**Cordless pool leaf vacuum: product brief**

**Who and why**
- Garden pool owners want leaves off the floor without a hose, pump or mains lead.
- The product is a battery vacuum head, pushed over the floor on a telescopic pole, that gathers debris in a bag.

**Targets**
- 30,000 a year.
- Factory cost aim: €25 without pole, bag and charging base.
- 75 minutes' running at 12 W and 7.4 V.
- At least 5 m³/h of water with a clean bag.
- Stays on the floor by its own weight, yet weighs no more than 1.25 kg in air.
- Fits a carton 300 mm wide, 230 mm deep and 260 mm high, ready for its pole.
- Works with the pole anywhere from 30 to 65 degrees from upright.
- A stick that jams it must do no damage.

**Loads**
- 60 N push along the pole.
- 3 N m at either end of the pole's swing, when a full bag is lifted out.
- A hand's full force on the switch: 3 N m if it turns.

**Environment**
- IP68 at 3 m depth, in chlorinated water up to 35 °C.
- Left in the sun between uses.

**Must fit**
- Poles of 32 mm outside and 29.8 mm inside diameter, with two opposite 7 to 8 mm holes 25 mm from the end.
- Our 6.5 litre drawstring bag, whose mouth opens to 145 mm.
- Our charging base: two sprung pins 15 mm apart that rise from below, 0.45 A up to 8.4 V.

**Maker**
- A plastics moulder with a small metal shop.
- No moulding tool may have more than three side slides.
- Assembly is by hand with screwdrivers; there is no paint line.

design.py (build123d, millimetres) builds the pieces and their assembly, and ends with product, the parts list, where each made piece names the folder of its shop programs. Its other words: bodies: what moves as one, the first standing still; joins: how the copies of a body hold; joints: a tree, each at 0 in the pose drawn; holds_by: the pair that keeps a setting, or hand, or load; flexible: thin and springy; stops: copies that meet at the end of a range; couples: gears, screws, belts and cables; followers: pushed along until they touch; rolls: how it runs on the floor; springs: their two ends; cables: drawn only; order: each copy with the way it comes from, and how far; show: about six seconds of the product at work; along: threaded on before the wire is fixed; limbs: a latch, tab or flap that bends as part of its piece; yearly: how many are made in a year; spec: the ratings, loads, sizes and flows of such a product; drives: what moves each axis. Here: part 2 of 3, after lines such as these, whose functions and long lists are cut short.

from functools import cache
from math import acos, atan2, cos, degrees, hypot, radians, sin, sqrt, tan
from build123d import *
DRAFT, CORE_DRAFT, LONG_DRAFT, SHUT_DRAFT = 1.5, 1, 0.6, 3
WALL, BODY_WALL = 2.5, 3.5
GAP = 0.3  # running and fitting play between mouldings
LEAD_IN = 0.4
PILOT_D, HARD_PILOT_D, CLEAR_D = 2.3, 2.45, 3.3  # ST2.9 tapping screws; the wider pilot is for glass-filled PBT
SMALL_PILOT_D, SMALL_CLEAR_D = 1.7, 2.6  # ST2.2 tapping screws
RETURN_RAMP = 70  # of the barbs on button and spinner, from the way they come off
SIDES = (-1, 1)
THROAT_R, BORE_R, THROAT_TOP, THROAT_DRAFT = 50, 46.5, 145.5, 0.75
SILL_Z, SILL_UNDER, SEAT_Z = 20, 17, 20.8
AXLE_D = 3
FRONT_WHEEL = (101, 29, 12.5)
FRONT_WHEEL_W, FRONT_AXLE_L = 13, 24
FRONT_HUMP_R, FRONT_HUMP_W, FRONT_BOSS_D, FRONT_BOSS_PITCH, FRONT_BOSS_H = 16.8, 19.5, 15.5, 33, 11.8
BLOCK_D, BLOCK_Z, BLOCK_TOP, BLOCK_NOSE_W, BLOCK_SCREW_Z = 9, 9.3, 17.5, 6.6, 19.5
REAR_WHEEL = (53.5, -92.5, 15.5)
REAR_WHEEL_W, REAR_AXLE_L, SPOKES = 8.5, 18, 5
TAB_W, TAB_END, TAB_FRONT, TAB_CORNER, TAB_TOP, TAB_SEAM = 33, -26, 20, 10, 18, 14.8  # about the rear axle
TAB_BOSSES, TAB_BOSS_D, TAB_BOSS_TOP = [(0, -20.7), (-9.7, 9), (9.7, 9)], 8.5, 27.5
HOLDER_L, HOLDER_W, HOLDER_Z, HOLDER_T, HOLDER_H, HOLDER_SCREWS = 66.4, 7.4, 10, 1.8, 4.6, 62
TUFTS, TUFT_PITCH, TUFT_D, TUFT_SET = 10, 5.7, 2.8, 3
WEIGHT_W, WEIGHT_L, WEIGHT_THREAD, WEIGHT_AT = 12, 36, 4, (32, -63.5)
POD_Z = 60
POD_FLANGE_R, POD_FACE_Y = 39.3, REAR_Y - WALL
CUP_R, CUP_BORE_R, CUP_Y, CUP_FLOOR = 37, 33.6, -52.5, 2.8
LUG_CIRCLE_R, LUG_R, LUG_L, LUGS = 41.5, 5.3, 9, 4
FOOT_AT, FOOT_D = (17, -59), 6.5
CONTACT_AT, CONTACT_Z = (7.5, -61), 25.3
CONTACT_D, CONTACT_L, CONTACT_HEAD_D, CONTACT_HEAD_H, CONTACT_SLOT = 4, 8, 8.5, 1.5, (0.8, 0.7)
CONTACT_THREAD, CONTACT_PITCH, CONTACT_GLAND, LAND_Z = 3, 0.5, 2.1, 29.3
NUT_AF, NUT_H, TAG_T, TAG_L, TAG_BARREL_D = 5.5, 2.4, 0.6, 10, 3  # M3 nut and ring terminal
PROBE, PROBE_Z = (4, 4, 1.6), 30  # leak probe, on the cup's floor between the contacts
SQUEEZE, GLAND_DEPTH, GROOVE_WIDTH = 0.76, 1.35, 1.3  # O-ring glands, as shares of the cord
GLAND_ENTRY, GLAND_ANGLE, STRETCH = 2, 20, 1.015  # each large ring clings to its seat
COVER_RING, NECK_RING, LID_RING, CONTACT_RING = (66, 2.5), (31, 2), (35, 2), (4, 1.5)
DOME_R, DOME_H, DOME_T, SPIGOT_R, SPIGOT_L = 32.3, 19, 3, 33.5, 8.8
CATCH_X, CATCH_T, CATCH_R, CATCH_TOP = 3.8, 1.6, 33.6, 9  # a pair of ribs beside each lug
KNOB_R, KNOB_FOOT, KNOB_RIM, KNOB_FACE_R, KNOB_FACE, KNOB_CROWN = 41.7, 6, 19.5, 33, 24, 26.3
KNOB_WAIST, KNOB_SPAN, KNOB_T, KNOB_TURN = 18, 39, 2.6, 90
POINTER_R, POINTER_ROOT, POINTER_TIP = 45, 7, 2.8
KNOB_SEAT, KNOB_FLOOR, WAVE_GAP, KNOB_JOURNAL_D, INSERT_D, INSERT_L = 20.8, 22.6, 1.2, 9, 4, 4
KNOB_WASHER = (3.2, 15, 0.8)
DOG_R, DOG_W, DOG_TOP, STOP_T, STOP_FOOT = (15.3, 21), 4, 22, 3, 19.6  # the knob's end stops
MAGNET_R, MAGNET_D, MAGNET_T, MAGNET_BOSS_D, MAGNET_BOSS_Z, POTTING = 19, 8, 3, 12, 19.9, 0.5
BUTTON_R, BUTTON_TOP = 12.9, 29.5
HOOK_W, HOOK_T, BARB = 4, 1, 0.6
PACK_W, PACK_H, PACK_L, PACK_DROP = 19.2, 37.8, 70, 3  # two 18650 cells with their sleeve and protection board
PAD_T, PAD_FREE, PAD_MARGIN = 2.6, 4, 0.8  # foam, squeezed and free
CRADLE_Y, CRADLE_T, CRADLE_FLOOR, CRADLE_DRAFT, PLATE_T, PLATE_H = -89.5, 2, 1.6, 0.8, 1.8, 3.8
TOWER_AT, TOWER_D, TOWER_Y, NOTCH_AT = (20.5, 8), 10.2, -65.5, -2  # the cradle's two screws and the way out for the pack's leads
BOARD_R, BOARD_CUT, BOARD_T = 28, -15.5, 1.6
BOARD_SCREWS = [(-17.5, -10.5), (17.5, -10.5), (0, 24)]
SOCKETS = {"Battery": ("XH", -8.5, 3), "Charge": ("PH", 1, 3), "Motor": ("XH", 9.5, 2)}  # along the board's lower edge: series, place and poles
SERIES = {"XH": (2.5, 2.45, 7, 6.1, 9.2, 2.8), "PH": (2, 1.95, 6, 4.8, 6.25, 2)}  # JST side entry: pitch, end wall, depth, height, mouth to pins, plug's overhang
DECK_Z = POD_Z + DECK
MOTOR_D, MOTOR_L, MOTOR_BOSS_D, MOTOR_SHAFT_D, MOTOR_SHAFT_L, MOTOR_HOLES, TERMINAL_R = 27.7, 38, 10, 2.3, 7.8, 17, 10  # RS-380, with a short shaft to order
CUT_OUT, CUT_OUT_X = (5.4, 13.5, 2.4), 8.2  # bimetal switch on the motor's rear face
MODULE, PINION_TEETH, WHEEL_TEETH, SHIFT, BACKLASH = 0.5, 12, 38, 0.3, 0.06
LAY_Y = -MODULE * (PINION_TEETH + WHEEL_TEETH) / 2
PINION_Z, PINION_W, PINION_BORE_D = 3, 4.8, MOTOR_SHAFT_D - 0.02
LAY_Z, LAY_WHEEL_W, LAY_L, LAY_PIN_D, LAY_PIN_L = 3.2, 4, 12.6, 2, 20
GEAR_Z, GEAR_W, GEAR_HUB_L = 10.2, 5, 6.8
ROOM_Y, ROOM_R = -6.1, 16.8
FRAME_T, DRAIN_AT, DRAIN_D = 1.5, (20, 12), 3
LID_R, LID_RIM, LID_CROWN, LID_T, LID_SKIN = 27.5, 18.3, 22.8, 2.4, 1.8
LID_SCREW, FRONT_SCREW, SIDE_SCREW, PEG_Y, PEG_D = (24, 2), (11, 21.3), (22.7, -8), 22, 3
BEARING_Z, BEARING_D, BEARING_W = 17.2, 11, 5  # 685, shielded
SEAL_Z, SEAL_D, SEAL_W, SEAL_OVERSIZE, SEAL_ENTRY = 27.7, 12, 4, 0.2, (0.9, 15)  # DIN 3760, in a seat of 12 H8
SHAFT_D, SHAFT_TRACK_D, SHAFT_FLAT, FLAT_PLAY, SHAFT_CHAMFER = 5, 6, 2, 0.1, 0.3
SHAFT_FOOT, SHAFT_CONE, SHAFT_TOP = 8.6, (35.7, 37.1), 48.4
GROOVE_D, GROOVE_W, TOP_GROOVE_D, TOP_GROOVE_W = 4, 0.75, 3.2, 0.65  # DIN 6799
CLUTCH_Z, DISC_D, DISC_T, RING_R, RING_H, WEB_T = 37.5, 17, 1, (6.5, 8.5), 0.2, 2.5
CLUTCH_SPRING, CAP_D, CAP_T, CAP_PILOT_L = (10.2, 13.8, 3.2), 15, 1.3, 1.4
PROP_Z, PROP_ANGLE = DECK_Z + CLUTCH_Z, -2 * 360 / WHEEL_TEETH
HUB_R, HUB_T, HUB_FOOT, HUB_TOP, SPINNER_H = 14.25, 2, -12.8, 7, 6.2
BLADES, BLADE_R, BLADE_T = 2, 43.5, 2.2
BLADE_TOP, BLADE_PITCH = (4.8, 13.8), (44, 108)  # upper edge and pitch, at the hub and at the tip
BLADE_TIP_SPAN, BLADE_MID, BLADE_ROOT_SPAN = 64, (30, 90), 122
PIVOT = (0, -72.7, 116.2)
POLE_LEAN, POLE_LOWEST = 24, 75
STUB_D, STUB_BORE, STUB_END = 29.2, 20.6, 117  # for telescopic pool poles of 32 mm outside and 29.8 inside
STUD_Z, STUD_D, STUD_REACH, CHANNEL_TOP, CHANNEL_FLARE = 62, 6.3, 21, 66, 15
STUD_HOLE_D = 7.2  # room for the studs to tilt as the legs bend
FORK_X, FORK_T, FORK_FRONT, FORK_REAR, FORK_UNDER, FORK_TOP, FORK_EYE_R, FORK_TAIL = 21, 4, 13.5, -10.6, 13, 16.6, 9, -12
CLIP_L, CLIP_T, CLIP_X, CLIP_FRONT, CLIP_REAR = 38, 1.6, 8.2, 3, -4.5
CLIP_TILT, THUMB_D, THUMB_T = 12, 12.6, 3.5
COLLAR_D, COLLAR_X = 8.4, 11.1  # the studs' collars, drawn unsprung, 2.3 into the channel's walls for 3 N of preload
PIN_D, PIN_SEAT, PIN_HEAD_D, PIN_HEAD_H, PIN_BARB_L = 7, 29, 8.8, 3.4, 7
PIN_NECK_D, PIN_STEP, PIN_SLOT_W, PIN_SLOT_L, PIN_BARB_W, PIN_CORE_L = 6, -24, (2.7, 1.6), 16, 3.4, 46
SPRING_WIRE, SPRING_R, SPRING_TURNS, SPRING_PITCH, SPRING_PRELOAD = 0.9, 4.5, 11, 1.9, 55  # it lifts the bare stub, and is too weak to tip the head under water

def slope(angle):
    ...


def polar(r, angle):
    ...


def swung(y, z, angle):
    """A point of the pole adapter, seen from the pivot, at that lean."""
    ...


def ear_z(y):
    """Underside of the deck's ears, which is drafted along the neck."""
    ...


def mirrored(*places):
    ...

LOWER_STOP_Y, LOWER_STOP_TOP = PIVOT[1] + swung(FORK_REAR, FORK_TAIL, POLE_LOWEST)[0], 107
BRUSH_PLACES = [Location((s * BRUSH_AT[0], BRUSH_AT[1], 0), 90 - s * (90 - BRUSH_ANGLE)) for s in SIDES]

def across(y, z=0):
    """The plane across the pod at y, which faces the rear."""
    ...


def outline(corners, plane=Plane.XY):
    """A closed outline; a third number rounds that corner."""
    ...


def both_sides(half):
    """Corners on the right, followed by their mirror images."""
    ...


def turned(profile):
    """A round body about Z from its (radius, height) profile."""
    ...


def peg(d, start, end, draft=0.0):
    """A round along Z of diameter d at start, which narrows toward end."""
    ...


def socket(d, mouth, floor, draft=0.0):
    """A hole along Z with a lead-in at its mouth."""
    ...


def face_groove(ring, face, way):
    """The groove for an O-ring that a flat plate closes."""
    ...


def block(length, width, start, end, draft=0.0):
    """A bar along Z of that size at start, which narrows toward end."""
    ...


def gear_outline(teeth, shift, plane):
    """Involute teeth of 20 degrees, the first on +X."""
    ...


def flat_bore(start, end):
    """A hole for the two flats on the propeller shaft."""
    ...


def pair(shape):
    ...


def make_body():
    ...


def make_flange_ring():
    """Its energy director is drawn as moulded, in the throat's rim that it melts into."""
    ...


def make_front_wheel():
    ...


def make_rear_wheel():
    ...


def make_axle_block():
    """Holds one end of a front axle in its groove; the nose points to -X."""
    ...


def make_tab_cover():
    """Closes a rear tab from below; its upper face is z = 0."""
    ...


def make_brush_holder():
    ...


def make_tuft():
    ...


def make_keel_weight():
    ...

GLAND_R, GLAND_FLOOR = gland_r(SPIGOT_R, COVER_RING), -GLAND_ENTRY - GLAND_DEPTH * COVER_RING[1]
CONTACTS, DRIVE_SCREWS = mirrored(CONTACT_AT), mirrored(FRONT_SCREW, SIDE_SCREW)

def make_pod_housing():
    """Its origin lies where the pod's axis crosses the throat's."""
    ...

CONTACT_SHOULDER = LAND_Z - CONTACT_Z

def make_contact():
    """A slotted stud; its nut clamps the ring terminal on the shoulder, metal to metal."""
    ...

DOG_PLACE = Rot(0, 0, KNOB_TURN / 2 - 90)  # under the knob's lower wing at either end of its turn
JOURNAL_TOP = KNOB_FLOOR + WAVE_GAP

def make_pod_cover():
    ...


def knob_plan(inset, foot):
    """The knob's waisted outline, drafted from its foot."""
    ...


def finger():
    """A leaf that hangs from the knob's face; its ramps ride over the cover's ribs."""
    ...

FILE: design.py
def make_knob():
    recess = BUTTON_R + 0.2
    with BuildPart() as part:
        add(turned([(0, KNOB_FOOT), (KNOB_R, KNOB_FOOT), (KNOB_R - 0.4, KNOB_RIM, 0.6), (KNOB_FACE_R, KNOB_FACE, 1), (recess, KNOB_CROWN), (0, KNOB_CROWN)]))
        add(knob_plan(0, KNOB_FOOT), mode=Mode.INTERSECT)
        with BuildPart():
            extrude(outline(both_sides([(POINTER_ROOT, KNOB_R - 3), (POINTER_TIP, POINTER_R, 1.5)]), Plane.XY.offset(KNOB_FOOT)), amount=KNOB_RIM - KNOB_FOOT + 0.5, taper=DRAFT)
        with BuildPart(mode=Mode.SUBTRACT):
            add(turned([(recess + 1.6, 0), (KNOB_R - KNOB_T + 0.15, 0), (KNOB_R - KNOB_T - 0.4, KNOB_RIM - 1.2), (KNOB_FACE_R - 0.5, KNOB_FACE - KNOB_T), (recess + 1.6, KNOB_CROWN - KNOB_T - 0.2)]))
            add(knob_plan(KNOB_T, 0), mode=Mode.INTERSECT)
            extrude(outline(both_sides([(POINTER_ROOT - 2.6, KNOB_R - 4), (POINTER_TIP - 1.5, POINTER_R - KNOB_T)]), Plane.XY.offset(KNOB_FOOT)), amount=KNOB_RIM - KNOB_FOOT - KNOB_T, taper=DRAFT)
            with Locations((0, MAGNET_R)):
                add(peg(MAGNET_BOSS_D, KNOB_CROWN, MAGNET_BOSS_Z, DRAFT), mode=Mode.SUBTRACT)
        with BuildPart(mode=Mode.SUBTRACT):
            add([peg(2 * DOME_R + 1.6, 0, KNOB_SEAT, DRAFT), peg(2 * (CATCH_R + 3 * GAP), 0, CATCH_TOP + 2 * GAP, DRAFT)])
            with Locations((0, MAGNET_R)):
                add(peg(MAGNET_BOSS_D - 2 * (KNOB_CROWN - KNOB_SEAT) * slope(DRAFT), KNOB_SEAT, MAGNET_BOSS_Z, DRAFT), mode=Mode.SUBTRACT)
        add(peg(2 * recess, KNOB_FLOOR, KNOB_CROWN + 1, -DRAFT), mode=Mode.SUBTRACT)
        # detent fingers, stop ribs, bore, slots for the button's hooks and the magnet's pocket
        with PolarLocations(0, 2):
            add(finger())
        add(pair(DOG_PLACE * Pos(sum(DOG_R) / 2 - 0.7, (DOG_W + STOP_T) / 2 + 0.02) * block(DOG_R[1] - DOG_R[0] + 2, STOP_T, KNOB_FACE, STOP_FOOT, LONG_DRAFT)))
        add(peg(KNOB_JOURNAL_D + 0.2, KNOB_SEAT, KNOB_FLOOR), mode=Mode.SUBTRACT)
        with BuildSketch(Plane.XY.offset(KNOB_SEAT)):
            Circle(recess - 0.1)
            Circle(recess - HOOK_T - BARB - 0.4, mode=Mode.SUBTRACT)
            Rectangle(2 * KNOB_R, HOOK_W + 2 * GAP, mode=Mode.INTERSECT)
        extrude(amount=KNOB_FLOOR - KNOB_SEAT, mode=Mode.SUBTRACT)
        with Locations((0, MAGNET_R)):
            add(peg(MAGNET_D + 0.2, MAGNET_BOSS_Z, MAGNET_BOSS_Z + POTTING + MAGNET_T), mode=Mode.SUBTRACT)
    return part.part


BARB_RISE = BARB / slope(RETURN_RAMP)
BUTTON_BARB = KNOB_SEAT - BARB_RISE + 0.03
BUTTON_ROOM = [(0, BUTTON_TOP - 1.8), (6.3, BUTTON_TOP - 1.8), (BUTTON_R - HOOK_T - 0.1, KNOB_CROWN - 0.5), (BUTTON_R - HOOK_T, KNOB_FLOOR)]


def make_button():
    """The plug that hides the knob's screw; a small blade lifts it at the notch, over the barbs' return ramps."""
    r, inner, rim = BUTTON_R, BUTTON_R - HOOK_T, KNOB_CROWN + 0.3
    with BuildPart() as part:
        add(turned([(r, KNOB_FLOOR), (r - 0.06, rim, 0.6), (r - 1.4, rim + 1, 1), (6.5, BUTTON_TOP, 3), (0, BUTTON_TOP), *BUTTON_ROOM]))
        with BuildPart(mode=Mode.SUBTRACT):
            add(block(2 * KNOB_R, HOOK_W + 2.4, KNOB_FLOOR, rim - 1.2))
            add(block(2 * KNOB_R, HOOK_W, KNOB_FLOOR, rim), mode=Mode.SUBTRACT)
        with BuildPart():
            add(turned([(inner, KNOB_FLOOR), (inner, DOME_H + 0.3), (r - 0.1, DOME_H + 0.3), (r + BARB, BUTTON_BARB - 0.2), (r + BARB, BUTTON_BARB), (r + 0.03, BUTTON_BARB + BARB_RISE), (r, KNOB_FLOOR)]))
            add(block(2 * KNOB_R, HOOK_W, 0, rim), mode=Mode.INTERSECT)
        with Locations((0, -r)):
            add(block(3.2, 6, rim + 3, rim - 0.4, DRAFT), mode=Mode.SUBTRACT)
    return part.part


def pack_outline(grow, z):
    with BuildSketch(Plane.XY.offset(z)) as sketch:
        with Locations((0, -PACK_DROP)):
            SlotOverall(PACK_H + 2 * grow, PACK_W + 2 * grow, rotation=90)
    return sketch.sketch


def lead_notch(grow=0.0):
    """The way out of the cradle for the pack's leads."""
    return Pos(-PACK_W / 2 - 1, NOTCH_AT) * block(8 + 2 * grow, 10 + 2 * grow, 0, -22 - grow, SHUT_DRAFT)


POCKET_L, TOWER_L = PACK_L + PAD_T, TOWER_Y - CRADLE_Y
POCKET_PLAY = GAP + POCKET_L * slope(CRADLE_DRAFT)  # at the mouth


def web(x, y, angle, depth):
    """A rib from the cradle's wall out to a boss."""
    with BuildPart() as part:
        extrude(outline([(0, 0), (0, -depth), (-12, -depth - 6), (-12, 0)], Plane.XZ), amount=CRADLE_T, both=True)
        add(block(30, CRADLE_T, 0, -depth - 6, LONG_DRAFT), mode=Mode.INTERSECT)
    return Location((x, y, 0), angle) * part.part


def make_cradle():
    """Holds the pack in the neck and carries the board; two screws in its towers hold it to the cup's floor."""
    boss_l = 9.8
    with BuildPart() as part:
        extrude(pack_outline(POCKET_PLAY + CRADLE_T, 0), amount=-POCKET_L - CRADLE_FLOOR, taper=CRADLE_DRAFT)
        add([*pair(web(*BOARD_SCREWS[1], 0, boss_l - 1)), web(*BOARD_SCREWS[2], 90, boss_l - 1), *pair(web(*TOWER_AT, 0, TOWER_L - 7))])
        with Locations(*BOARD_SCREWS):
            add(peg(5.2, 0, -boss_l, DRAFT))
            add(socket(SMALL_PILOT_D + 0.2, 0, 1.5 - boss_l, CORE_DRAFT), mode=Mode.SUBTRACT)
        with Locations(*mirrored(TOWER_AT)):
            add(peg(TOWER_D, 0, -TOWER_L, CRADLE_DRAFT))
            add([peg(TOWER_D - 3.2, 0, CRADLE_T - TOWER_L, CRADLE_DRAFT), peg(CLEAR_D, CRADLE_T - TOWER_L, -TOWER_L)], mode=Mode.SUBTRACT)
        extrude(pack_outline(POCKET_PLAY, 0), amount=-POCKET_L, taper=CRADLE_DRAFT, mode=Mode.SUBTRACT)
        add(lead_notch(), mode=Mode.SUBTRACT)
    return part.part


def make_board_plate():
    with BuildPart() as part:
        with BuildSketch():
            add(pack_outline(POCKET_PLAY + CRADLE_T - 0.6, 0))
            for x, y in BOARD_SCREWS:
                SlotCenterPoint((x * 0.75, y - 3 * (not x)), (x, y), 6.4)
        extrude(amount=PLATE_T)
        with Locations(*BOARD_SCREWS):
            add(peg(5.2, PLATE_T, PLATE_H))
            add(peg(SMALL_CLEAR_D, 0, PLATE_H), mode=Mode.SUBTRACT)
    return part.part


def make_board():
    with BuildPart() as part:
        with BuildSketch():
            Circle(BOARD_R)
            with Locations((0, BOARD_CUT)):
                Rectangle(2 * BOARD_R, BOARD_R, align=(Align.CENTER, Align.MAX), mode=Mode.SUBTRACT)
            with Locations(*BOARD_SCREWS):
                Circle(2.7 / 2, mode=Mode.SUBTRACT)
        extrude(amount=BOARD_T)
    return part.part


# Drive


LID_SCREWS = mirrored(LID_SCREW)
FRAME_SEATS = [((0, 0), MOTOR_BOSS_D + 0.1), ((0, LAY_Y), LAY_PIN_D + 0.05), ((0, PEG_Y), PEG_D + 0.1)]
FRAME_HOLES = [*[(at, 2.7) for at in mirrored((MOTOR_HOLES / 2, 0))], *[(at, 3.1) for at in LID_SCREWS + DRIVE_SCREWS], *[(at, DRAIN_D) for at in mirrored(DRAIN_AT)]]


def make_gear_frame():
    """Carries the motor and the lay pin between two O-rings; its wet rim takes the motor's heat to the water."""
    with BuildPart() as part:
        with BuildSketch():
            Circle(LID_R)
            for at, d in FRAME_SEATS + FRAME_HOLES:
                with Locations(at):
                    Circle(d / 2, mode=Mode.SUBTRACT)
        extrude(amount=FRAME_T)
    return part.part


LID_TOP, LID_CEILING, LID_BORE_D = SEAL_Z + 2 * SEAL_W + SEAL_ENTRY[0], BEARING_Z - 0.9, BEARING_D - 1.6
BEARING_SEAT_D = BEARING_D - 0.05


def lid_moulding():
    """The dome under the propeller, with the gear room inside; its seats are still to be bored."""
    boss, wall = SEAL_D / 2 + 2.3, STRETCH * LID_RING[0] / 2 + LID_RING[1]
    hollow = [(LID_R - LID_SKIN + 0.1, 0), (LID_R - LID_SKIN - 0.4, LID_RIM - 1.5), (HUB_R, LID_CROWN - LID_T), (boss - 0.2, LID_CROWN - LID_T), (boss - 0.3, LID_CEILING)]
    with BuildPart() as part:
        add(turned([(0, FRAME_T), (LID_R, FRAME_T), (LID_R - 0.4, LID_RIM, 2.5), (HUB_R + 0.5, LID_CROWN, 6), (boss + 0.2, LID_CROWN), (boss, LID_TOP), (0, LID_TOP)]))
        with BuildPart(mode=Mode.SUBTRACT):
            add(turned([(0, 0), *hollow, (0, LID_CEILING)]))
            with BuildPart(mode=Mode.SUBTRACT):
                with Locations((0, ROOM_Y)):
                    add(peg(2 * wall, 0, LID_CROWN, -LONG_DRAFT))
                    with Locations((0, -LID_R + 6)):
                        add(block(2 * LID_R, 20, 0, LID_CROWN, -LONG_DRAFT))
                with Locations(*LID_SCREWS, *DRIVE_SCREWS):
                    add(peg(6, 0, LID_CROWN, -LONG_DRAFT))
                with Locations(*mirrored((wall + 1, LID_SCREW[1] - 0.5))):
                    add(block(5, 2.4, 0, LID_CROWN, -LONG_DRAFT))
                with Locations((0, PEG_Y + 1)):
                    add(block(PEG_D + 0.4, PEG_D + 3, 0, LID_CROWN, -LONG_DRAFT))
                with Locations((0, ROOM_Y)):
                    add(peg(2 * ROOM_R, 0, LID_CROWN, LONG_DRAFT), mode=Mode.SUBTRACT)
                with Locations((0, LAY_Y)):
                    add(peg(5, LAY_Z + LAY_L + GAP, LID_CROWN, -DRAFT))
        with Locations((0, ROOM_Y)):
            add(face_groove(LID_RING, FRAME_T, 1), mode=Mode.SUBTRACT)
        with Locations((0, PEG_Y)):  # it clocks the lid on the frame, and the drive on the deck
            add(turned([(0, FRAME_T), (PEG_D / 2, FRAME_T), (PEG_D / 2 - 0.03, -1.5), (PEG_D / 2 - 0.6, -2.5), (0, -2.5)]))
        with Locations((0, LAY_Y)):
            add(socket(LAY_PIN_D + 0.05, LAY_Z + LAY_L + GAP, LAY_PIN_L + 0.5), mode=Mode.SUBTRACT)
        with Locations(*LID_SCREWS, *DRIVE_SCREWS):
            add(socket(HARD_PILOT_D, FRAME_T, LID_RIM - 4, LONG_DRAFT), mode=Mode.SUBTRACT)
        add([peg(LID_BORE_D, LID_CEILING, BEARING_Z + 0.3), peg(BEARING_D - 0.9, BEARING_Z + 0.3, LID_TOP, -CORE_DRAFT)], mode=Mode.SUBTRACT)
    return part.part


LID_SEATS = [(SEAL_D / 2 + SEAL_ENTRY[0] * slope(SEAL_ENTRY[1]), LID_TOP), (SEAL_D / 2, LID_TOP - SEAL_ENTRY[0]), (SEAL_D / 2, SEAL_Z), (BEARING_SEAT_D / 2 + 0.2, SEAL_Z), (BEARING_SEAT_D / 2, SEAL_Z - 0.2),
             (BEARING_SEAT_D / 2, BEARING_Z), (LID_BORE_D / 2, BEARING_Z)]


def make_gear_lid():
    with BuildPart() as part:
        add(lid_moulding())
        add(turned([(0, LID_TOP), *LID_SEATS, (0, BEARING_Z)]), mode=Mode.SUBTRACT)  # seats for two 685 bearings and two 6 x 12 x 4 seals
    return part.part


def make_pinion():
    with BuildPart() as part:
        extrude(gear_outline(PINION_TEETH, SHIFT, Plane.XY), amount=PINION_W)
        add(socket(PINION_BORE_D, 0, PINION_W), mode=Mode.SUBTRACT)
    return part.part


def make_lay_gear():
    with BuildPart() as part:
        extrude(gear_outline(WHEEL_TEETH, -SHIFT, Plane.XY), amount=LAY_WHEEL_W)
        add(turned([(3.9, LAY_WHEEL_W), (7.2, LAY_WHEEL_W), (7.1, 2), (4, 2)]), mode=Mode.SUBTRACT)
        add(peg(7.7, LAY_WHEEL_W, GEAR_Z - LAY_Z - 1.7, 2 * DRAFT))
        extrude(gear_outline(PINION_TEETH, SHIFT, Plane.XY.offset(GEAR_Z - LAY_Z - 1.7)), amount=LAY_L - GEAR_Z + LAY_Z + 1.7)
        add(peg(5, 0, FRAME_T - LAY_Z, DRAFT))
        add(peg(LAY_PIN_D + 0.1, FRAME_T - LAY_Z, LAY_L), mode=Mode.SUBTRACT)
    return part.part


def make_output_gear():
    with BuildPart() as part:
        extrude(gear_outline(WHEEL_TEETH, -SHIFT, Plane.XY), amount=GEAR_W)
        add(turned([(4.6, GEAR_W), (7.2, GEAR_W), (7.1, 2.2), (4.7, 2.2)]), mode=Mode.SUBTRACT)
        add(peg(SHAFT_D + 1.9, GEAR_W, GEAR_HUB_L))
        add(flat_bore(0, GEAR_HUB_L), mode=Mode.SUBTRACT)
    return part.part


SPRING_SEAT = CLUTCH_Z + 2 * DISC_T + WEB_T
CAP_TOP = SPRING_SEAT + CLUTCH_SPRING[2] + CAP_T
SHAFT_COLLAR, SHAFT_GROOVE, TOP_GROOVE = BEARING_Z + 2 * BEARING_W, GEAR_Z - 0.05, CAP_TOP + TOP_GROOVE_W - 0.05  # of each groove, its upper wall
SHAFT_FLATS = [(SHAFT_FOOT, GEAR_Z + GEAR_HUB_L + 0.1), (CLUTCH_Z, SHAFT_TOP)]


def make_shaft():
    r, track = SHAFT_D / 2, SHAFT_TRACK_D / 2
    lower, upper = ([(r, z - w), (d / 2, z - w), (d / 2, z), (r, z)] for d, w, z in ((GROOVE_D, GROOVE_W, SHAFT_GROOVE), (TOP_GROOVE_D, TOP_GROOVE_W, TOP_GROOVE)))
    with BuildPart() as part:
        add(turned([(0, SHAFT_FOOT), (r - SHAFT_CHAMFER, SHAFT_FOOT), (r, SHAFT_FOOT + SHAFT_CHAMFER), *lower, (r, SHAFT_COLLAR), (track, SHAFT_COLLAR), (track, SHAFT_CONE[0]), (r, SHAFT_CONE[1]),
                    *upper, (r, SHAFT_TOP - SHAFT_CHAMFER), (r - SHAFT_CHAMFER, SHAFT_TOP), (0, SHAFT_TOP)]))
        for start, end in SHAFT_FLATS:
            with GridLocations(0, 2 * SHAFT_FLAT + 1, 1, 2):
                add(block(SHAFT_D, 1, start, end), mode=Mode.SUBTRACT)
    return part.part


def make_clutch_disc():
    """Two of them turn with the shaft and grip the propeller's web; the lower one also shields the seals."""
    with BuildPart() as part:
        add(peg(DISC_D, 0, DISC_T))
        add(flat_bore(0, DISC_T), mode=Mode.SUBTRACT)
    return part.part


def make_spring_cap():
    """Centres the clutch spring; its upper face is z = 0."""
    bore, pilot = SHAFT_D / 2 + 0.1, CLUTCH_SPRING[0] / 2 - 0.2
    with BuildPart() as part:
        add(turned([(bore, 0), (CAP_D / 2, 0), (CAP_D / 2, -CAP_T), (pilot, -CAP_T), (pilot - LEAD_IN, -CAP_T - CAP_PILOT_L), (bore + LEAD_IN, -CAP_T - CAP_PILOT_L), (bore, LEAD_IN - CAP_T - CAP_PILOT_L)]))
    return part.part


def blade_z(r, angle):
    """The middle surface of a blade, at an angle ahead of its upper edge."""
    share = (r - HUB_R) / (BLADE_R - HUB_R)
    top, pitch = (a + (b - a) * share for a, b in (BLADE_TOP, BLADE_PITCH))
    return top - pitch * angle / 360


def blade_sheet(below, above, inner, outer, spare):
    """A right-hand screw surface, thickened between two heights over the blade's middle."""
    sections = []
    for k in range(9):
        angle = -spare + (BLADE_ROOT_SPAN + 2 * spare) * k / 8
        corners = [(r, blade_z(r, angle) + rise) for r, rise in ((inner, below), (outer, below), (outer, above), (inner, above))]
        sections.append(outline(corners, Plane.XZ.rotated((0, 0, -angle))))
    with BuildPart() as part:
        loft(sections)
    return part.part


def under_blade(outer):
    """The room below a blade; it widens downward past the blade's upper edge."""
    inner, depth = HUB_R - HUB_T + 0.4, 40
    with BuildPart() as part:
        add(blade_sheet(-depth, 0, inner, outer, 0))
        with BuildPart():
            loft([outline([(0, blade_z(r, 0)), (depth * slope(SHUT_DRAFT), blade_z(r, 0) - depth), (-1, blade_z(r, 0) - depth)], Plane.YZ.offset(r)) for r in (inner + 0.1, outer - 0.5)], ruled=True)
    return part.part


def blade():
    root = HUB_R - 1
    with BuildPart() as part:
        with BuildSketch(Plane.XY.offset(-40)) as plan:
            with BuildLine():
                Line(polar(root, 0), polar(BLADE_R, 0))
                RadiusArc(polar(BLADE_R, 0), polar(BLADE_R, -BLADE_TIP_SPAN), BLADE_R)
                ThreePointArc(polar(BLADE_R, -BLADE_TIP_SPAN), polar(BLADE_MID[0], -BLADE_MID[1]), polar(root, -BLADE_ROOT_SPAN))
                RadiusArc(polar(root, -BLADE_ROOT_SPAN), polar(root, 0), -root)
            make_face()
            fillet(plan.vertices().sort_by_distance((BLADE_R, 0, 0))[0], 2.5)
            fillet(plan.vertices().sort_by_distance((*polar(BLADE_R, -BLADE_TIP_SPAN), 0))[0], 10)
        extrude(amount=80, dir=(0, 0, 1))
        add(blade_sheet(-BLADE_T / 2, BLADE_T / 2, root - 1, BLADE_R + 2, 5), mode=Mode.INTERSECT)
    return part.part


HOOK_R, SPINNER_HOOK_T = HUB_R - HUB_T - 1.2, 1.2
WEB_UNDER, WEB_TOP = DISC_T + RING_H, DISC_T + WEB_T - RING_H
SPINNER_BARB = WEB_UNDER - HUB_TOP - BARB_RISE - 0.02


@cache
def make_propeller():
    """It turns clockwise, seen from above."""
    inner = HUB_R - HUB_T
    with BuildPart() as part:
        add(turned([(0, WEB_UNDER), (inner, WEB_UNDER), (inner + 0.25, HUB_FOOT), (HUB_R + 0.25, HUB_FOOT), (HUB_R, HUB_TOP), (inner + 0.1, HUB_TOP), (inner, WEB_TOP), (0, WEB_TOP)]))
        with BuildPart(mode=Mode.SUBTRACT):  # under each blade the hub's draft runs the other way
            with PolarLocations(0, BLADES):
                add(under_blade(HUB_R + 2))
            add(peg(2 * HUB_R, HUB_TOP, HUB_FOOT - 1, LONG_DRAFT), mode=Mode.SUBTRACT)
        with PolarLocations(0, BLADES):
            add(blade())
        # friction rings, a plain bore, and slots for the spinner's hooks
        with Locations((0, 0, DISC_T)):
            add(make_ring(2 * RING_R[0], 2 * RING_R[1], WEB_T))
        add(socket(SHAFT_D + 0.1, WEB_UNDER, WEB_TOP), mode=Mode.SUBTRACT)
        with BuildSketch(Plane.XY.offset(WEB_UNDER)):
            with GridLocations(2 * (HOOK_R - 1), 0, 2, 1):
                Rectangle(2.1, HOOK_W + 2 * GAP)
        extrude(amount=WEB_TOP - WEB_UNDER, mode=Mode.SUBTRACT)
    return part.part


def make_spinner():
    """The hub's dome; its rim is z = 0. A small blade lifts it at the notch, over the barbs' return ramps."""
    t, rim, catch = 1.6, 1, SPINNER_BARB
    inner = HUB_R - HUB_T - 0.1
    with BuildPart() as part:
        with BuildSketch(Plane.XZ):
            with BuildLine():
                Bezier((HUB_R, rim), (HUB_R - 0.3, SPINNER_H - 2), (7, SPINNER_H), (0.8, SPINNER_H))
                Line((0.8, SPINNER_H), (0.8, SPINNER_H - t))
                Bezier((0.8, SPINNER_H - t), (6, SPINNER_H - t), (inner - 1, SPINNER_H - 3), (inner - 1.2, rim))
                Polyline((inner - 1.2, rim), (inner - 1.1, -1.5), (inner - 0.3, -1.5), (inner, -1), (inner, 0), (HUB_R, 0), (HUB_R, rim))
            make_face()
        revolve(axis=Axis.Z)
        with BuildPart(mode=Mode.SUBTRACT):
            add(block(2 * HUB_R, HOOK_W + 2.4, -2, 0))
        back, tip = HOOK_R - SPINNER_HOOK_T, HOOK_R + BARB + 0.05
        hook = [(back, 2.6), (back + 0.1, catch - 1.8), (HOOK_R - 0.2, catch - 1.8), (tip, catch - 0.3), (tip, catch), (HOOK_R, catch + BARB_RISE), (HOOK_R, 2.6)]
        for s in SIDES:
            extrude(outline([(s * x, z) for x, z in hook], Plane.XZ), amount=HOOK_W / 2, both=True)
        with Locations((0, -HUB_R)):
            add(block(4, 2, 0, 0.6), mode=Mode.SUBTRACT)
    return part.part


# Pole adapter


def channel():
    """The open channel in which the clip lies."""
    r = STUB_BORE / 2 - (STUB_END - CHANNEL_TOP) * slope(LONG_DRAFT)
    with BuildPart() as part:
        with BuildSketch(Plane.XY.offset(FORK_TOP)):
            Circle(r)
            add(outline(both_sides([(r, 0), (r + 20 * slope(CHANNEL_FLARE), -20)])))
        extrude(amount=CHANNEL_TOP - FORK_TOP + 1)
        fall = 30 * slope(LONG_DRAFT)
        extrude(outline([(10, FORK_TOP + 0.3), (-20, FORK_TOP + 0.3 - fall), (-20, CHANNEL_TOP + fall), (10, CHANNEL_TOP)], Plane.YZ), amount=STUB_D, both=True, mode=Mode.INTERSECT)
    return part.part


@cache
def make_pole_adapter():
    """The stub lies along Z, the pivot along X."""
    inner = FORK_X - FORK_T
    side = [(FORK_REAR, FORK_TAIL), (0, -FORK_EYE_R, 6), (FORK_EYE_R + 0.5, -FORK_EYE_R / 2, 8), (FORK_FRONT, FORK_UNDER - 4), (FORK_FRONT, FORK_TOP - 0.2), (0, FORK_TOP), (FORK_REAR, FORK_TOP - 0.15)]
    with BuildPart() as part:
        extrude(outline(both_sides([(FORK_X, FORK_TOP + 0.3, 3), (FORK_X, FORK_TAIL - 2), (inner, FORK_TAIL - 2), (inner, FORK_UNDER, 1)]), across(FORK_REAR)), amount=FORK_REAR - FORK_FRONT, taper=LONG_DRAFT)
        for k, radius in ((0, 1.2), (-1, 2)):
            fillet([e for e in part.faces().sort_by(Axis.Y)[k].edges() if e.center().Z > FORK_TAIL and (abs(e.center().X) > inner + 1 or e.center().Z > FORK_UNDER + 1)], radius)
        extrude(outline(side, Plane.YZ), amount=FORK_X + 1, both=True, mode=Mode.INTERSECT)
        r = STUB_D / 2
        add(turned([(0, FORK_TOP - 1), (r, FORK_TOP - 1), (r, STUB_END, 0.8), (0, STUB_END)]))
        with BuildPart():  # blend from the stub onto the fork
            add(turned([(r - 1, FORK_TOP - 0.5), (r + 3.5, FORK_TOP - 0.5), (r + 3.5, FORK_TOP - 0.3), (r + 0.2, FORK_TOP + 0.3, 2.5), (r - 0.1, FORK_TOP + 4), (r - 1, FORK_TOP + 4)]))
            with Locations((0, (FORK_FRONT + FORK_REAR) / 2)):
                add(block(2 * FORK_X, FORK_FRONT - FORK_REAR, 0, CHANNEL_TOP), mode=Mode.INTERSECT)
        add(peg(STUB_BORE, STUB_END, CHANNEL_TOP - 1, LONG_DRAFT), mode=Mode.SUBTRACT)
        add(channel(), mode=Mode.SUBTRACT)
        with Locations((0, FORK_REAR - 5)):
            add(block(STUB_D, 10, 0, FORK_TOP + 1), mode=Mode.SUBTRACT)
        with Locations(Rot(0, 90, 0)):
            add(peg(PIN_D + GAP, -FORK_X, FORK_X), mode=Mode.SUBTRACT)
        with Locations(Location((0, 0, STUD_Z), (0, 90, 0))):
            add(peg(STUD_HOLE_D, -STUB_D, STUB_D), mode=Mode.SUBTRACT)
    return part.part


def make_pole_clip():
    """A V-spring that swings on its studs, which lie on X; the thumb pad faces -Y."""
    half, paddle = CLIP_T / 2, COLLAR_D / 2 - 0.05
    spine = [(1.5, 2 - CLIP_L), (4.1, -17), (CLIP_X, -paddle)]
    with BuildPart() as part:
        with BuildSketch(across(CLIP_REAR)):
            with BuildLine():
                for s in SIDES:
                    ThreePointArc(*[(x + s * half, z) for x, z in spine])
                for x, z in (spine[0], spine[-1]):
                    Line((x - half, z), (x + half, z))
            make_face()
        extrude(amount=CLIP_FRONT - CLIP_REAR, dir=(0, 1, 0), taper=LONG_DRAFT)
        with Locations(across(0) * Pos(CLIP_X, -0.25)):
            for y in (CLIP_FRONT, CLIP_REAR):
                add(block(CLIP_T + 0.1, 2 * paddle + 0.5, 0, -y, LONG_DRAFT))
        with Locations(Rot(0, 90, 0)):
            add(turned([(0, CLIP_X), (COLLAR_D / 2, CLIP_X), (COLLAR_D / 2, COLLAR_X), (STUD_D / 2, COLLAR_X + 0.1), (STUD_D / 2, STUD_REACH, 2.6), (0, STUD_REACH)]))
        with Locations(Location((COLLAR_X + 1.5, 0, 0), (-90, 0, 0))):
            add(block(6.4, 2.4, COLLAR_D / 2, -1.5, DRAFT), mode=Mode.SUBTRACT)  # cored from the front
        mirror(about=Plane.YZ)
        with BuildPart(mode=Mode.PRIVATE) as pad:
            add(turned([(0, 0), (THUMB_D / 2, 0), (THUMB_D / 2 - 0.1, THUMB_T, 0.8), (0, THUMB_T)]))
            add(peg(THUMB_D - 2 * CLIP_T, 0, THUMB_T - CLIP_T, DRAFT), mode=Mode.SUBTRACT)  # cored from the front
            with Locations((0, 2.5)):
                add(block(5.2, 5.6, THUMB_T - 1, 0, DRAFT))
        with Locations(across(CLIP_REAR, -CLIP_L)):
            add(pad.part)
            with Locations((0, 1.2)):
                add(block(4.8, 2.6, 0, CLIP_REAR - CLIP_FRONT, LONG_DRAFT))
    return part.part


def make_pivot_pin():
    """Along Z, with its head at +Z; the split end snaps out behind the far cheek."""
    r, neck, catch = PIN_D / 2, PIN_NECK_D / 2, -PIN_SEAT - GAP
    tip = catch - PIN_BARB_L
    with BuildPart() as part:
        add(turned([(0, tip), (neck - 0.5, tip), (neck, tip + 0.8), (neck, PIN_STEP), (r, PIN_STEP + 1), (r, PIN_SEAT), (PIN_HEAD_D / 2, PIN_SEAT), (PIN_HEAD_D / 2, PIN_SEAT + PIN_HEAD_H, 2.4), (0, PIN_SEAT + PIN_HEAD_H)]))
        with BuildPart():
            add(turned([(0, tip + 0.3), (neck - 0.4, tip + 0.3), (r + 0.1, tip + 3.5), (r + 0.1, catch), (0, catch)]))
            add(block(2 * PIN_D, PIN_BARB_W, tip, catch), mode=Mode.INTERSECT)
        slot = outline(both_sides([(PIN_SLOT_W[0] / 2, tip - 0.1), (PIN_SLOT_W[1] / 2, tip + PIN_SLOT_L, 0.6)]), Plane.XZ)
        extrude(slot, amount=PIN_D, both=True, taper=-DRAFT, mode=Mode.SUBTRACT)
        with Locations(Location((0, 0, PIN_SEAT - PIN_CORE_L / 2), (-90, 0, 0))):
            add(block(2.4, PIN_CORE_L, r, -1.3, DRAFT), mode=Mode.SUBTRACT)  # cored from the front
    return part.part

def spring_leg(y, z, way):
    """Angle at which a leg leaves the coil so that its outer side bears on a point, and the length to there."""
    reach, outer = hypot(y, z), SPRING_R + SPRING_WIRE / 2
    return degrees(atan2(z, y)) - way * degrees(acos(outer / reach)), sqrt(reach**2 - outer**2)


SPRING_START, BODY_LEG = spring_leg(LOWER_STOP_Y - PIVOT[1], LOWER_STOP_TOP - 3 - PIVOT[2], -1)
SPRING_END, FORK_LEG = spring_leg(*swung(FORK_REAR, FORK_UNDER, POLE_LEAN), 1)
SPRING_WINDING = 360 * SPRING_TURNS + SPRING_END - SPRING_START
SPRING_L, FORK_LEG = SPRING_PITCH * SPRING_WINDING / 360, FORK_LEG + 3
SPRING_PLACE = Plane((-SPRING_L / 2, PIVOT[1], PIVOT[2]), x_dir=(0, *polar(1, SPRING_START)), z_dir=(1, 0, 0)).location


def spring_path():
    with BuildLine() as path:
        coil = Helix(SPRING_PITCH, SPRING_L, SPRING_R)
        Line(coil @ 0 - Vector(0, BODY_LEG), coil @ 0)
        Line(coil @ 1, coil @ 1 + Vector(polar(FORK_LEG, SPRING_WINDING + 90)))
    return path.wire()


def make_pivot_spring():
    """Wound about Z; lowering the pole winds it tighter."""
    path = spring_path()
    with BuildPart() as part:
        with BuildSketch(Plane(path @ 0, z_dir=path % 0)):
            Circle(SPRING_WIRE / 2)
        sweep(path=path, is_frenet=True)
    return part.part


def make_battery_pad():
    with BuildPart() as part:
        extrude(pack_outline(PAD_MARGIN, 0), amount=-PAD_FREE)
    return part.part


# Bought parts


def cross_recess(head_d, top):
    with BuildPart() as part:
        with PolarLocations(0, 2, angular_range=180):
            add(block(0.55 * head_d, 0.14 * head_d, top, top - 0.25 * head_d))
    return part.part


def make_screw(d, length, head_d, head_h, tapping=True):
    """Pan head with a cross recess."""
    tip = [(0.3, -length), (d / 2, 0.8 * d - length)] if tapping else [(d / 2 - 0.3, -length), (d / 2, 0.3 - length)]
    with BuildPart() as part:
        add(turned([(0, -length), *tip, (d / 2, 0), (head_d / 2, 0), (head_d / 2, head_h, 0.5 * head_h), (0, head_h)]))
        add(cross_recess(head_d, head_h), mode=Mode.SUBTRACT)
    return part.part


def make_countersunk_screw(d=2.9, length=13, head_d=5.5, head_h=1.7):
    with BuildPart() as part:
        add(turned([(0, -length), (0.3, -length), (d / 2, 0.8 * d - length), (d / 2, -head_h), (head_d / 2, 0), (0, 0)]))
        add(cross_recess(head_d, 0), mode=Mode.SUBTRACT)
    return part.part


def make_ring(bore, outside, height, edge=0.0):
    with BuildPart() as part:
        add(turned([(bore / 2, 0), (outside / 2, 0), (outside / 2, height), (bore / 2, height)]))
        if edge:
            chamfer(part.edges().filter_by(GeomType.CIRCLE), edge)
    return part.part


def make_wave_washer(bore=KNOB_JOURNAL_D + 0.4, outside=14, t=0.2):
    r, rise = outside / 2 + 0.1, WAVE_GAP + 0.2 - t
    with BuildPart() as part:
        with BuildSketch(Plane.XZ):
            with BuildLine():
                for z in (0, t):
                    ThreePointArc((-r, z), (0, z + rise), (r, z))
                for s in SIDES:
                    Line((s * r, 0), (s * r, t))
            make_face()
        extrude(amount=r, both=True)
        add(make_ring(bore, outside, 2), mode=Mode.INTERSECT)
    return part.part


def make_dowel(d, length):
    with BuildPart() as part:
        Cylinder(d / 2, length, align=(Align.CENTER, Align.CENTER, Align.MIN))
        chamfer(part.edges().filter_by(GeomType.CIRCLE), d / 10)
    return part.part


def make_o_ring(ring, stretch=1.0):
    with BuildPart() as part:
        Torus((stretch * ring[0] + ring[1]) / 2, ring[1] / 2)
    return part.part


def make_lip_seal():
    """Its open side, z = SEAL_W, faces the water."""
    r, out = SHAFT_TRACK_D / 2, (SEAL_D + SEAL_OVERSIZE) / 2
    with BuildPart() as part:
        add(turned([(r + 0.4, 0), (out, 0, 0.3), (out, SEAL_W), (out - 0.9, SEAL_W), (out - 0.9, 1), (r + 1.2, 1), (r + 1, SEAL_W - 0.6), (r + 0.3, SEAL_W - 0.6), (r - 0.1, SEAL_W - 1.4), (r + 0.4, 1.2)]))
    return part.part


def make_nut():
    with BuildPart() as part:
        with BuildSketch():
            RegularPolygon(NUT_AF / 2, 6, major_radius=False, rotation=30)
            Circle(CONTACT_THREAD / 2, mode=Mode.SUBTRACT)
        extrude(amount=NUT_H)
    return part.part


def make_insert():
    with BuildPart() as part:
        add(peg(INSERT_D, 0, -INSERT_L))
        add(peg(3, 0, -INSERT_L), mode=Mode.SUBTRACT)
    return part.part


def make_ring_terminal():
    """Its crimp barrel points to -Y."""
    with BuildPart() as part:
        add(make_ring(CONTACT_THREAD + 0.2, NUT_AF - 0.3, TAG_T))
        with Locations((0, -TAG_L * 0.4)):
            add(block(TAG_BARREL_D - 1, 0.4 * TAG_L, 0, TAG_T))
        with Locations(across(-TAG_L / 2, TAG_BARREL_D / 2)):
            add(make_ring(1.3, TAG_BARREL_D, TAG_L / 2))
    return part.part


def make_e_clip(groove_d, outside, t):
    with BuildPart() as part:
        with BuildSketch():
            Circle(outside / 2)
            Circle(groove_d / 2, mode=Mode.SUBTRACT)
            add(outline([(0, 0), (outside, -0.6 * outside), (outside, 0.6 * outside)]), mode=Mode.SUBTRACT)
            Rectangle(outside, 0.83 * groove_d, align=(Align.MIN, Align.CENTER), mode=Mode.SUBTRACT)
        extrude(amount=t)
    return part.part


def make_motor_stator():
    with BuildPart() as part:
        r, boss = MOTOR_D / 2, MOTOR_BOSS_D / 2
        add(turned([(0, -MOTOR_L - 3), (boss, -MOTOR_L - 3), (boss, -MOTOR_L), (r, -MOTOR_L, 0.5), (r, 0, 0.8), (boss, 0), (boss, 2.4), (0, 2.4)]))
        add([peg(17.8, -9, -31), peg(MOTOR_SHAFT_D + 0.05, 3, -MOTOR_L - 2)], mode=Mode.SUBTRACT)
        with GridLocations(MOTOR_HOLES, 0, 2, 1):
            add(peg(2.5, 0, -4), mode=Mode.SUBTRACT)
        with GridLocations(0, 2 * TERMINAL_R, 1, 2):
            add(block(2.8, 0.5, -MOTOR_L, -MOTOR_L - 5))
    return part.part


def make_motor_rotor():
    with BuildPart() as part:
        add([peg(MOTOR_SHAFT_D, MOTOR_SHAFT_L, -MOTOR_L - 1.8), peg(17, -9.2, -30.8)])
    return part.part


def make_battery_pack():
    with BuildPart() as part:
        extrude(pack_outline(0, -PAD_T), amount=-PACK_L)
        fillet(part.edges().filter_by(Plane.XY), 1)
    return part.part


def make_socket(series, poles):
    """Side-entry header with its mouth at y = 0, keyed by a slot in its roof."""
    pitch, wall, depth, height, pins, _ = SERIES[series]
    length = (poles - 1) * pitch + 2 * wall
    with BuildPart() as part:
        with Locations(across(0, height / 2)):
            add(block(length, height, 0, -depth))
            add(block(length - 1.5, height - 1.6, 0, 1.5 - depth), mode=Mode.SUBTRACT)
        with Locations(across(0, height)):
            add(block(1.6, 2, 0, 3 - depth), mode=Mode.SUBTRACT)
        with Locations((0, (depth + pins) / 2)), GridLocations(pitch, 0, poles, 1):
            add(block(0.6, pins - depth + 0.6, 0, height / 2))
    return part.part


def make_plug(series, poles):
    pitch, wall, depth, height, _, overhang = SERIES[series]
    with BuildPart() as part:
        with Locations(across(0, height / 2)):
            add(block((poles - 1) * pitch + 2 * wall - 1.47, height - 1.57, overhang, 1.5 - depth))
        with Locations(across(0, height - 0.6)):
            add(block(1.2, 0.8, overhang, 3.4 - depth))
    return part.part


# Places

UP, DOWN, FORWARD, REARWARD, RIGHT, LEFT = [0, 0, 1], [0, 0, -1], [0, 1, 0], [0, -1, 0], [1, 0, 0], [-1, 0, 0]
FLIP, ALONG_X = Rot(180, 0, 0), Rot(0, 90, 0)
DECK_PLACE = Pos(0, 0, DECK_Z)
PROP_PLACE = Location((0, 0, PROP_Z), PROP_ANGLE)
SHAFT_PLACE = Location((0, 0, DECK_Z), PROP_ANGLE)
COVER_PLACE, CRADLE_PLACE, BOARD_PLACE = (across(y, POD_Z).location for y in (POD_FACE_Y, CRADLE_Y, CRADLE_Y - PLATE_H))
POLE_PLACE = Location(PIVOT, (POLE_LEAN, 0, 0))
CLIP_PLACE = POLE_PLACE * Location((0, 0, STUD_Z), (-CLIP_TILT, 0, 0))
FRONT_WHEELS, REAR_WHEELS = ([(s * x, y, z) for s in SIDES] for x, y, z in (FRONT_WHEEL, REAR_WHEEL))
BLOCK_PLACES = [Location((x + s * FRONT_BOSS_PITCH / 2, y, 0), 90 - 90 * s) for x, y, _ in FRONT_WHEELS for s in SIDES]
TAB_PLACES = [Pos(x, y, TAB_SEAM) for x, y, _ in REAR_WHEELS]
SOCKET_PLACES = {name: BOARD_PLACE * Pos(x, BOARD_CUT, BOARD_T) for name, (_, x, _) in SOCKETS.items()}

if __name__ == "__main__":
    screw, long_screw = make_screw(2.9, 9.5, 5.5, 2.4), make_screw(2.9, 16, 5.5, 2.4)
    brush_screw, board_screw = make_screw(2.2, 6.5, 4.2, 1.8), make_screw(2.2, 13, 4.2, 1.8)
    motor_screw, weight_screw, tab_screw = make_screw(2.5, 5, 5, 2.1, False), make_screw(4, 12, 8, 3.1, False), make_countersunk_screw()
    front_wheel, rear_wheel, front_axle, rear_axle = make_front_wheel(), make_rear_wheel(), make_dowel(AXLE_D, FRONT_AXLE_L), make_dowel(AXLE_D, REAR_AXLE_L)
    axle_block, tab_cover, brush_holder, tuft, keel_weight, contact = make_axle_block(), make_tab_cover(), make_brush_holder(), make_tuft(), make_keel_weight(), make_contact()
    inner_ring, outer_ring, lip_seal, clutch_disc = make_ring(SHAFT_D, 6.9, BEARING_W, 0.15), make_ring(7, BEARING_D, BEARING_W, 0.15), make_lip_seal(), make_clutch_disc()
    spring_washer, contact_ring, ring_terminal, nut = make_ring(4.3, 9, 0.5), make_o_ring(CONTACT_RING), make_ring_terminal(), make_nut()
    assembly = Compound(children=[
        Location() * make_body(),  # Body-1
        Pos(0, 0, THROAT_TOP) * make_flange_ring(),  # Flange ring-1
        *[Pos(at) * ALONG_X * front_wheel for at in FRONT_WHEELS],  # Front wheel
        *[Pos(at) * ALONG_X * Pos(0, 0, -FRONT_AXLE_L / 2) * front_axle for at in FRONT_WHEELS],  # Front axle
        *[place * Pos(0, 0, BLOCK_Z) * axle_block for place in BLOCK_PLACES],  # Axle block
        *[place * Pos(0, 0, BLOCK_SCREW_Z) * screw for place in BLOCK_PLACES],  # Axle screw
        *[Pos(at) * ALONG_X * rear_wheel for at in REAR_WHEELS],  # Rear wheel
        *[Pos(at) * ALONG_X * Pos(0, 0, -REAR_AXLE_L / 2) * rear_axle for at in REAR_WHEELS],  # Rear axle
        *[place * tab_cover for place in TAB_PLACES],  # Tab cover
        *[place * Pos(x, y, -WALL + 0.1) * FLIP * tab_screw for place in TAB_PLACES for x, y in TAB_BOSSES],  # Tab screw
        *[place * Pos(0, 0, HOLDER_Z) * brush_holder for place in BRUSH_PLACES],  # Brush holder
        *[place * Pos((k - (TUFTS - 1) / 2) * TUFT_PITCH, 0, 0) * tuft for place in BRUSH_PLACES for k in range(TUFTS)],  # Bristle tuft
        *[place * Pos(s * HOLDER_SCREWS / 2, 0, HOLDER_Z) * FLIP * brush_screw for place in BRUSH_PLACES for s in SIDES],  # Brush screw
        *[Pos(s * WEIGHT_AT[0], WEIGHT_AT[1], SEAT_Z) * keel_weight for s in SIDES],  # Keel weight
        *[Pos(s * WEIGHT_AT[0], WEIGHT_AT[1], SILL_UNDER) * FLIP * spring_washer for s in SIDES],  # Spring washer
        *[Pos(s * WEIGHT_AT[0], WEIGHT_AT[1], SILL_UNDER - 0.5) * FLIP * weight_screw for s in SIDES],  # Weight screw
        Pos(0, 0, POD_Z) * make_pod_housing(),  # Pod housing-1
        *[Pos(x, y, CONTACT_Z) * contact for x, y in CONTACTS],  # Charging contact
        *[Pos(x, y, CONTACT_Z + CONTACT_GLAND - CONTACT_RING[1] / 2) * contact_ring for x, y in CONTACTS],  # Contact O-ring
        *[Pos(x, y, LAND_Z) * ring_terminal for x, y in CONTACTS],  # Ring terminal
        *[Pos(x, y, LAND_Z + TAG_T) * nut for x, y in CONTACTS],  # Contact nut
        across(CUP_Y - CUP_FLOOR, PROBE_Z).location * block(*PROBE[:2], 0, PROBE[2]),  # Leak probe-1
        *[Pos(s * FOOT_AT[0], FOOT_AT[1], SILL_UNDER) * FLIP * screw for s in SIDES],  # Pod screw
        DECK_PLACE * make_gear_frame(),  # Gear frame-1
        DECK_PLACE * Pos(0, 0, -SQUEEZE * NECK_RING[1] / 2) * make_o_ring(NECK_RING, STRETCH),  # Neck O-ring-1
        DECK_PLACE * Pos(0, ROOM_Y, FRAME_T + SQUEEZE * LID_RING[1] / 2) * make_o_ring(LID_RING, STRETCH),  # Lid O-ring-1
        DECK_PLACE * make_motor_stator(),  # Motor stator-1
        DECK_PLACE * make_motor_rotor(),  # Motor rotor-1
        DECK_PLACE * Pos(CUT_OUT_X, 0, -MOTOR_L) * block(*CUT_OUT[:2], 0, -CUT_OUT[2]),  # Thermal cut-out-1
        *[DECK_PLACE * Pos(s * MOTOR_HOLES / 2, 0, FRAME_T) * motor_screw for s in SIDES],  # Motor screw
        DECK_PLACE * Pos(0, 0, PINION_Z) * make_pinion(),  # Pinion-1
        DECK_PLACE * Pos(0, LAY_Y, 0) * make_dowel(LAY_PIN_D, LAY_PIN_L),  # Lay pin-1
        DECK_PLACE * Pos(0, LAY_Y, LAY_Z) * make_lay_gear(),  # Lay gear-1
        SHAFT_PLACE * Pos(0, 0, GEAR_Z) * make_output_gear(),  # Output gear-1
        SHAFT_PLACE * make_shaft(),  # Propeller shaft-1
        SHAFT_PLACE * Pos(0, 0, SHAFT_GROOVE - GROOVE_W + 0.02) * make_e_clip(GROOVE_D, 9, 0.7),  # E-clip-1
        DECK_PLACE * make_gear_lid(),  # Gear lid-1
        *[DECK_PLACE * Pos(0, 0, BEARING_Z + k * BEARING_W) * outer_ring for k in range(2)],  # Bearing outer ring
        *[DECK_PLACE * Pos(0, 0, BEARING_Z + k * BEARING_W) * inner_ring for k in range(2)],  # Bearing inner ring
        *[DECK_PLACE * Pos(0, 0, SEAL_Z + k * SEAL_W) * lip_seal for k in range(2)],  # Lip seal
        *[DECK_PLACE * Pos(x, y, 0) * FLIP * screw for x, y in LID_SCREWS],  # Lid screw
        *[Pos(x, y, POD_Z + ear_z(y)) * FLIP * long_screw for x, y in DRIVE_SCREWS],  # Drive screw
        *[SHAFT_PLACE * Pos(0, 0, z) * clutch_disc for z in (CLUTCH_Z, SPRING_SEAT - DISC_T)],  # Clutch disc
        PROP_PLACE * make_propeller(),  # Propeller-1
        SHAFT_PLACE * Pos(0, 0, SPRING_SEAT) * make_ring(*CLUTCH_SPRING),  # Clutch spring-1
        SHAFT_PLACE * Pos(0, 0, CAP_TOP) * make_spring_cap(),  # Spring cap-1
        SHAFT_PLACE * Pos(0, 0, CAP_TOP) * make_e_clip(TOP_GROOVE_D, 7, 0.6),  # Clutch E-clip-1
        PROP_PLACE * Pos(0, 0, HUB_TOP) * make_spinner(),  # Spinner-1
        CRADLE_PLACE * make_cradle(),  # Battery cradle-1
        *[CRADLE_PLACE * Pos(x, y, CRADLE_T - TOWER_L) * screw for x, y in mirrored(TOWER_AT)],  # Cradle screw
        CRADLE_PLACE * make_battery_pack(),  # Battery pack-1
        CRADLE_PLACE * make_battery_pad(),  # Battery pad-1
        CRADLE_PLACE * make_board_plate(),  # Board plate-1
        BOARD_PLACE * make_board(),  # Control board-1
        *[BOARD_PLACE * Pos(x, y, BOARD_T) * board_screw for x, y in BOARD_SCREWS],  # Board screw
        SOCKET_PLACES["Battery"] * make_socket("XH", 3),  # Battery socket-1
        SOCKET_PLACES["Battery"] * make_plug("XH", 3),  # Battery plug-1
        SOCKET_PLACES["Motor"] * make_socket("XH", 2),  # Motor socket-1
        SOCKET_PLACES["Motor"] * make_plug("XH", 2),  # Motor plug-1
        SOCKET_PLACES["Charge"] * make_socket("PH", 3),  # Charge socket-1
        SOCKET_PLACES["Charge"] * make_plug("PH", 3),  # Charge plug-1
        COVER_PLACE * make_pod_cover(),  # Pod cover-1
        COVER_PLACE * Pos(0, 0, JOURNAL_TOP) * make_insert(),  # Knob insert-1
        COVER_PLACE * Pos(0, 0, GLAND_FLOOR + COVER_RING[1] / 2) * make_o_ring(COVER_RING, STRETCH),  # Cover O-ring-1
        *[COVER_PLACE * Pos(*polar(LUG_CIRCLE_R, 360 * k / LUGS), WALL) * screw for k in range(LUGS)],  # Cover screw
        COVER_PLACE * make_knob(),  # Switch knob-1
        COVER_PLACE * Pos(0, MAGNET_R, MAGNET_BOSS_Z + POTTING) * peg(MAGNET_D, 0, MAGNET_T),  # Magnet-1
        COVER_PLACE * Pos(0, 0, KNOB_FLOOR - 0.1) * make_wave_washer(),  # Wave washer-1
        COVER_PLACE * Pos(0, 0, JOURNAL_TOP) * make_ring(*KNOB_WASHER),  # Knob washer-1
        COVER_PLACE * Pos(0, 0, JOURNAL_TOP + KNOB_WASHER[2]) * make_screw(3, 4, 5.6, 2.4, False),  # Knob screw-1
        COVER_PLACE * make_button(),  # Button-1
        POLE_PLACE * make_pole_adapter(),  # Pole adapter-1
        CLIP_PLACE * make_pole_clip(),  # Pole clip-1
        POLE_PLACE * ALONG_X * Rot(0, 0, 90) * make_pivot_pin(),  # Pivot pin-1
        SPRING_PLACE * make_pivot_spring(),  # Pivot spring-1
    ])

WHITE, PINK, GREY, DARK = "#f4f4f4 plastic", "#d62f66 plastic", "#7d7f7f plastic", "#34363a plastic"


def made(folder, material, finish, **more):
    return {"folder": folder, "material": material, "finish": finish, **more}


def stainless(name):
    return {"bought": name, "material": "stainless steel 316", "finish": "stainless steel"}


def rubber(ring):
    return {"bought": f"ORING {ring[0]}x{ring[1]}", "material": "rubber EPDM", "finish": "black rubber"}


def thread(male, d, pitch, start, end):
    return {"male": male, "d": d, "pitch": pitch, "from": list(start), "to": list(end)}


def copies(name, count, first=1):
    return [f"{name}-{k}" for k in range(first, first + count)]


def put(names, way, travel):
    return {"put": [names] if isinstance(names, str) else names, "from": list(way), "travel": travel}


def group(name, first, *steps):
    return {"group": name, "steps": [{"put": [first]}, *steps]}


def plug_end(name, pole):
    """Where a lead enters its plug; the poles count from the left."""
    series, x, poles = SOCKETS[name]
    pitch, _, _, height, _, overhang = SERIES[series]
    return [x + (pole - (poles - 1) / 2) * pitch, CRADLE_Y - PLATE_H - BOARD_T - height / 2, POD_Z + BOARD_CUT - overhang]


def to_plug(name, pole, radius, drop):
    """The last bend of a lead, under the board's edge and up into its plug."""
    x, y, z = plug_end(name, pole)
    return [((x, y + radius, z - drop - radius), REARWARD), ((x, y, z - drop), UP), ((x, y, z), UP)]


def lead(d, colour, *points):
    return {"d": d, "finish": f"{colour} plastic", "through": [["head", list(at), list(way)] for at, way in points]}


AMPS = {"XH": 3, "PH": 2}
MOTOR = "brushed DC motor RS-380, 7.4 V 12 W, 8000 rpm, 0.0095 N m, with suppression capacitors"
TERMINAL_Z, CUT_OUT_Z, TAG_Z = DECK_Z - MOTOR_L - 3.5, DECK_Z - MOTOR_L - CUT_OUT[2] / 2, LAND_Z + TAG_BARREL_D / 2
CHANNEL_X, CHANNEL_Z, NOTCH_Y, NOTCH_Z = (12.9, 14.8), 41, -71, POD_Z + NOTCH_AT  # the motor's leads lie beside the right rail
SPRING_TIPS = [list((SPRING_PLACE * Pos(spring_path() @ t)).position) for t in (0, 1)]
POLE_WAY, POLE_BACK = [0, *swung(0, 1, POLE_LEAN)], [0, *swung(-1, 0, POLE_LEAN)]
FINGERS, FINGER_ROOT = {"upper detent": 1, "lower detent": -1}, KNOB_RIM
WHEEL_JOINTS = {"front left wheel": "Front wheel-1", "front right wheel": "Front wheel-2", "rear left wheel": "Rear wheel-1", "rear right wheel": "Rear wheel-2"}

product = {
    "name": "Cordless pool leaf vacuum, used under water",
    "yearly": 30000,
    "pieces": {  # the PP, TPU and acetal that see the sun are UV-stabilised grades
        "Body": made("body", "ASA", WHITE),
        "Flange ring": made("flange_ring", "ASA", WHITE),
        "Front wheel": made("front_wheel", "TPU", DARK),
        "Rear wheel": made("rear_wheel", "TPU", DARK),
        "Axle block": made("axle_block", "ASA", WHITE),
        "Tab cover": made("tab_cover", "ASA", WHITE),
        "Brush holder": made("brush_holder", "PP", WHITE),
        "Keel weight": made("keel_weight", "stainless steel 316", "stainless steel"),
        "Pod housing": made("pod_housing", "ASA", PINK),
        "Charging contact": made("charging_contact", "stainless steel 316", "stainless steel", threads=[thread(True, CONTACT_THREAD, CONTACT_PITCH, (0, 0, CONTACT_L), (0, 0, CONTACT_SHOULDER + CONTACT_PITCH))]),
        "Gear frame": made("gear_frame", "stainless steel 316", "stainless steel"),
        "Gear lid": made("gear_lid", "PBT-GF30", PINK),
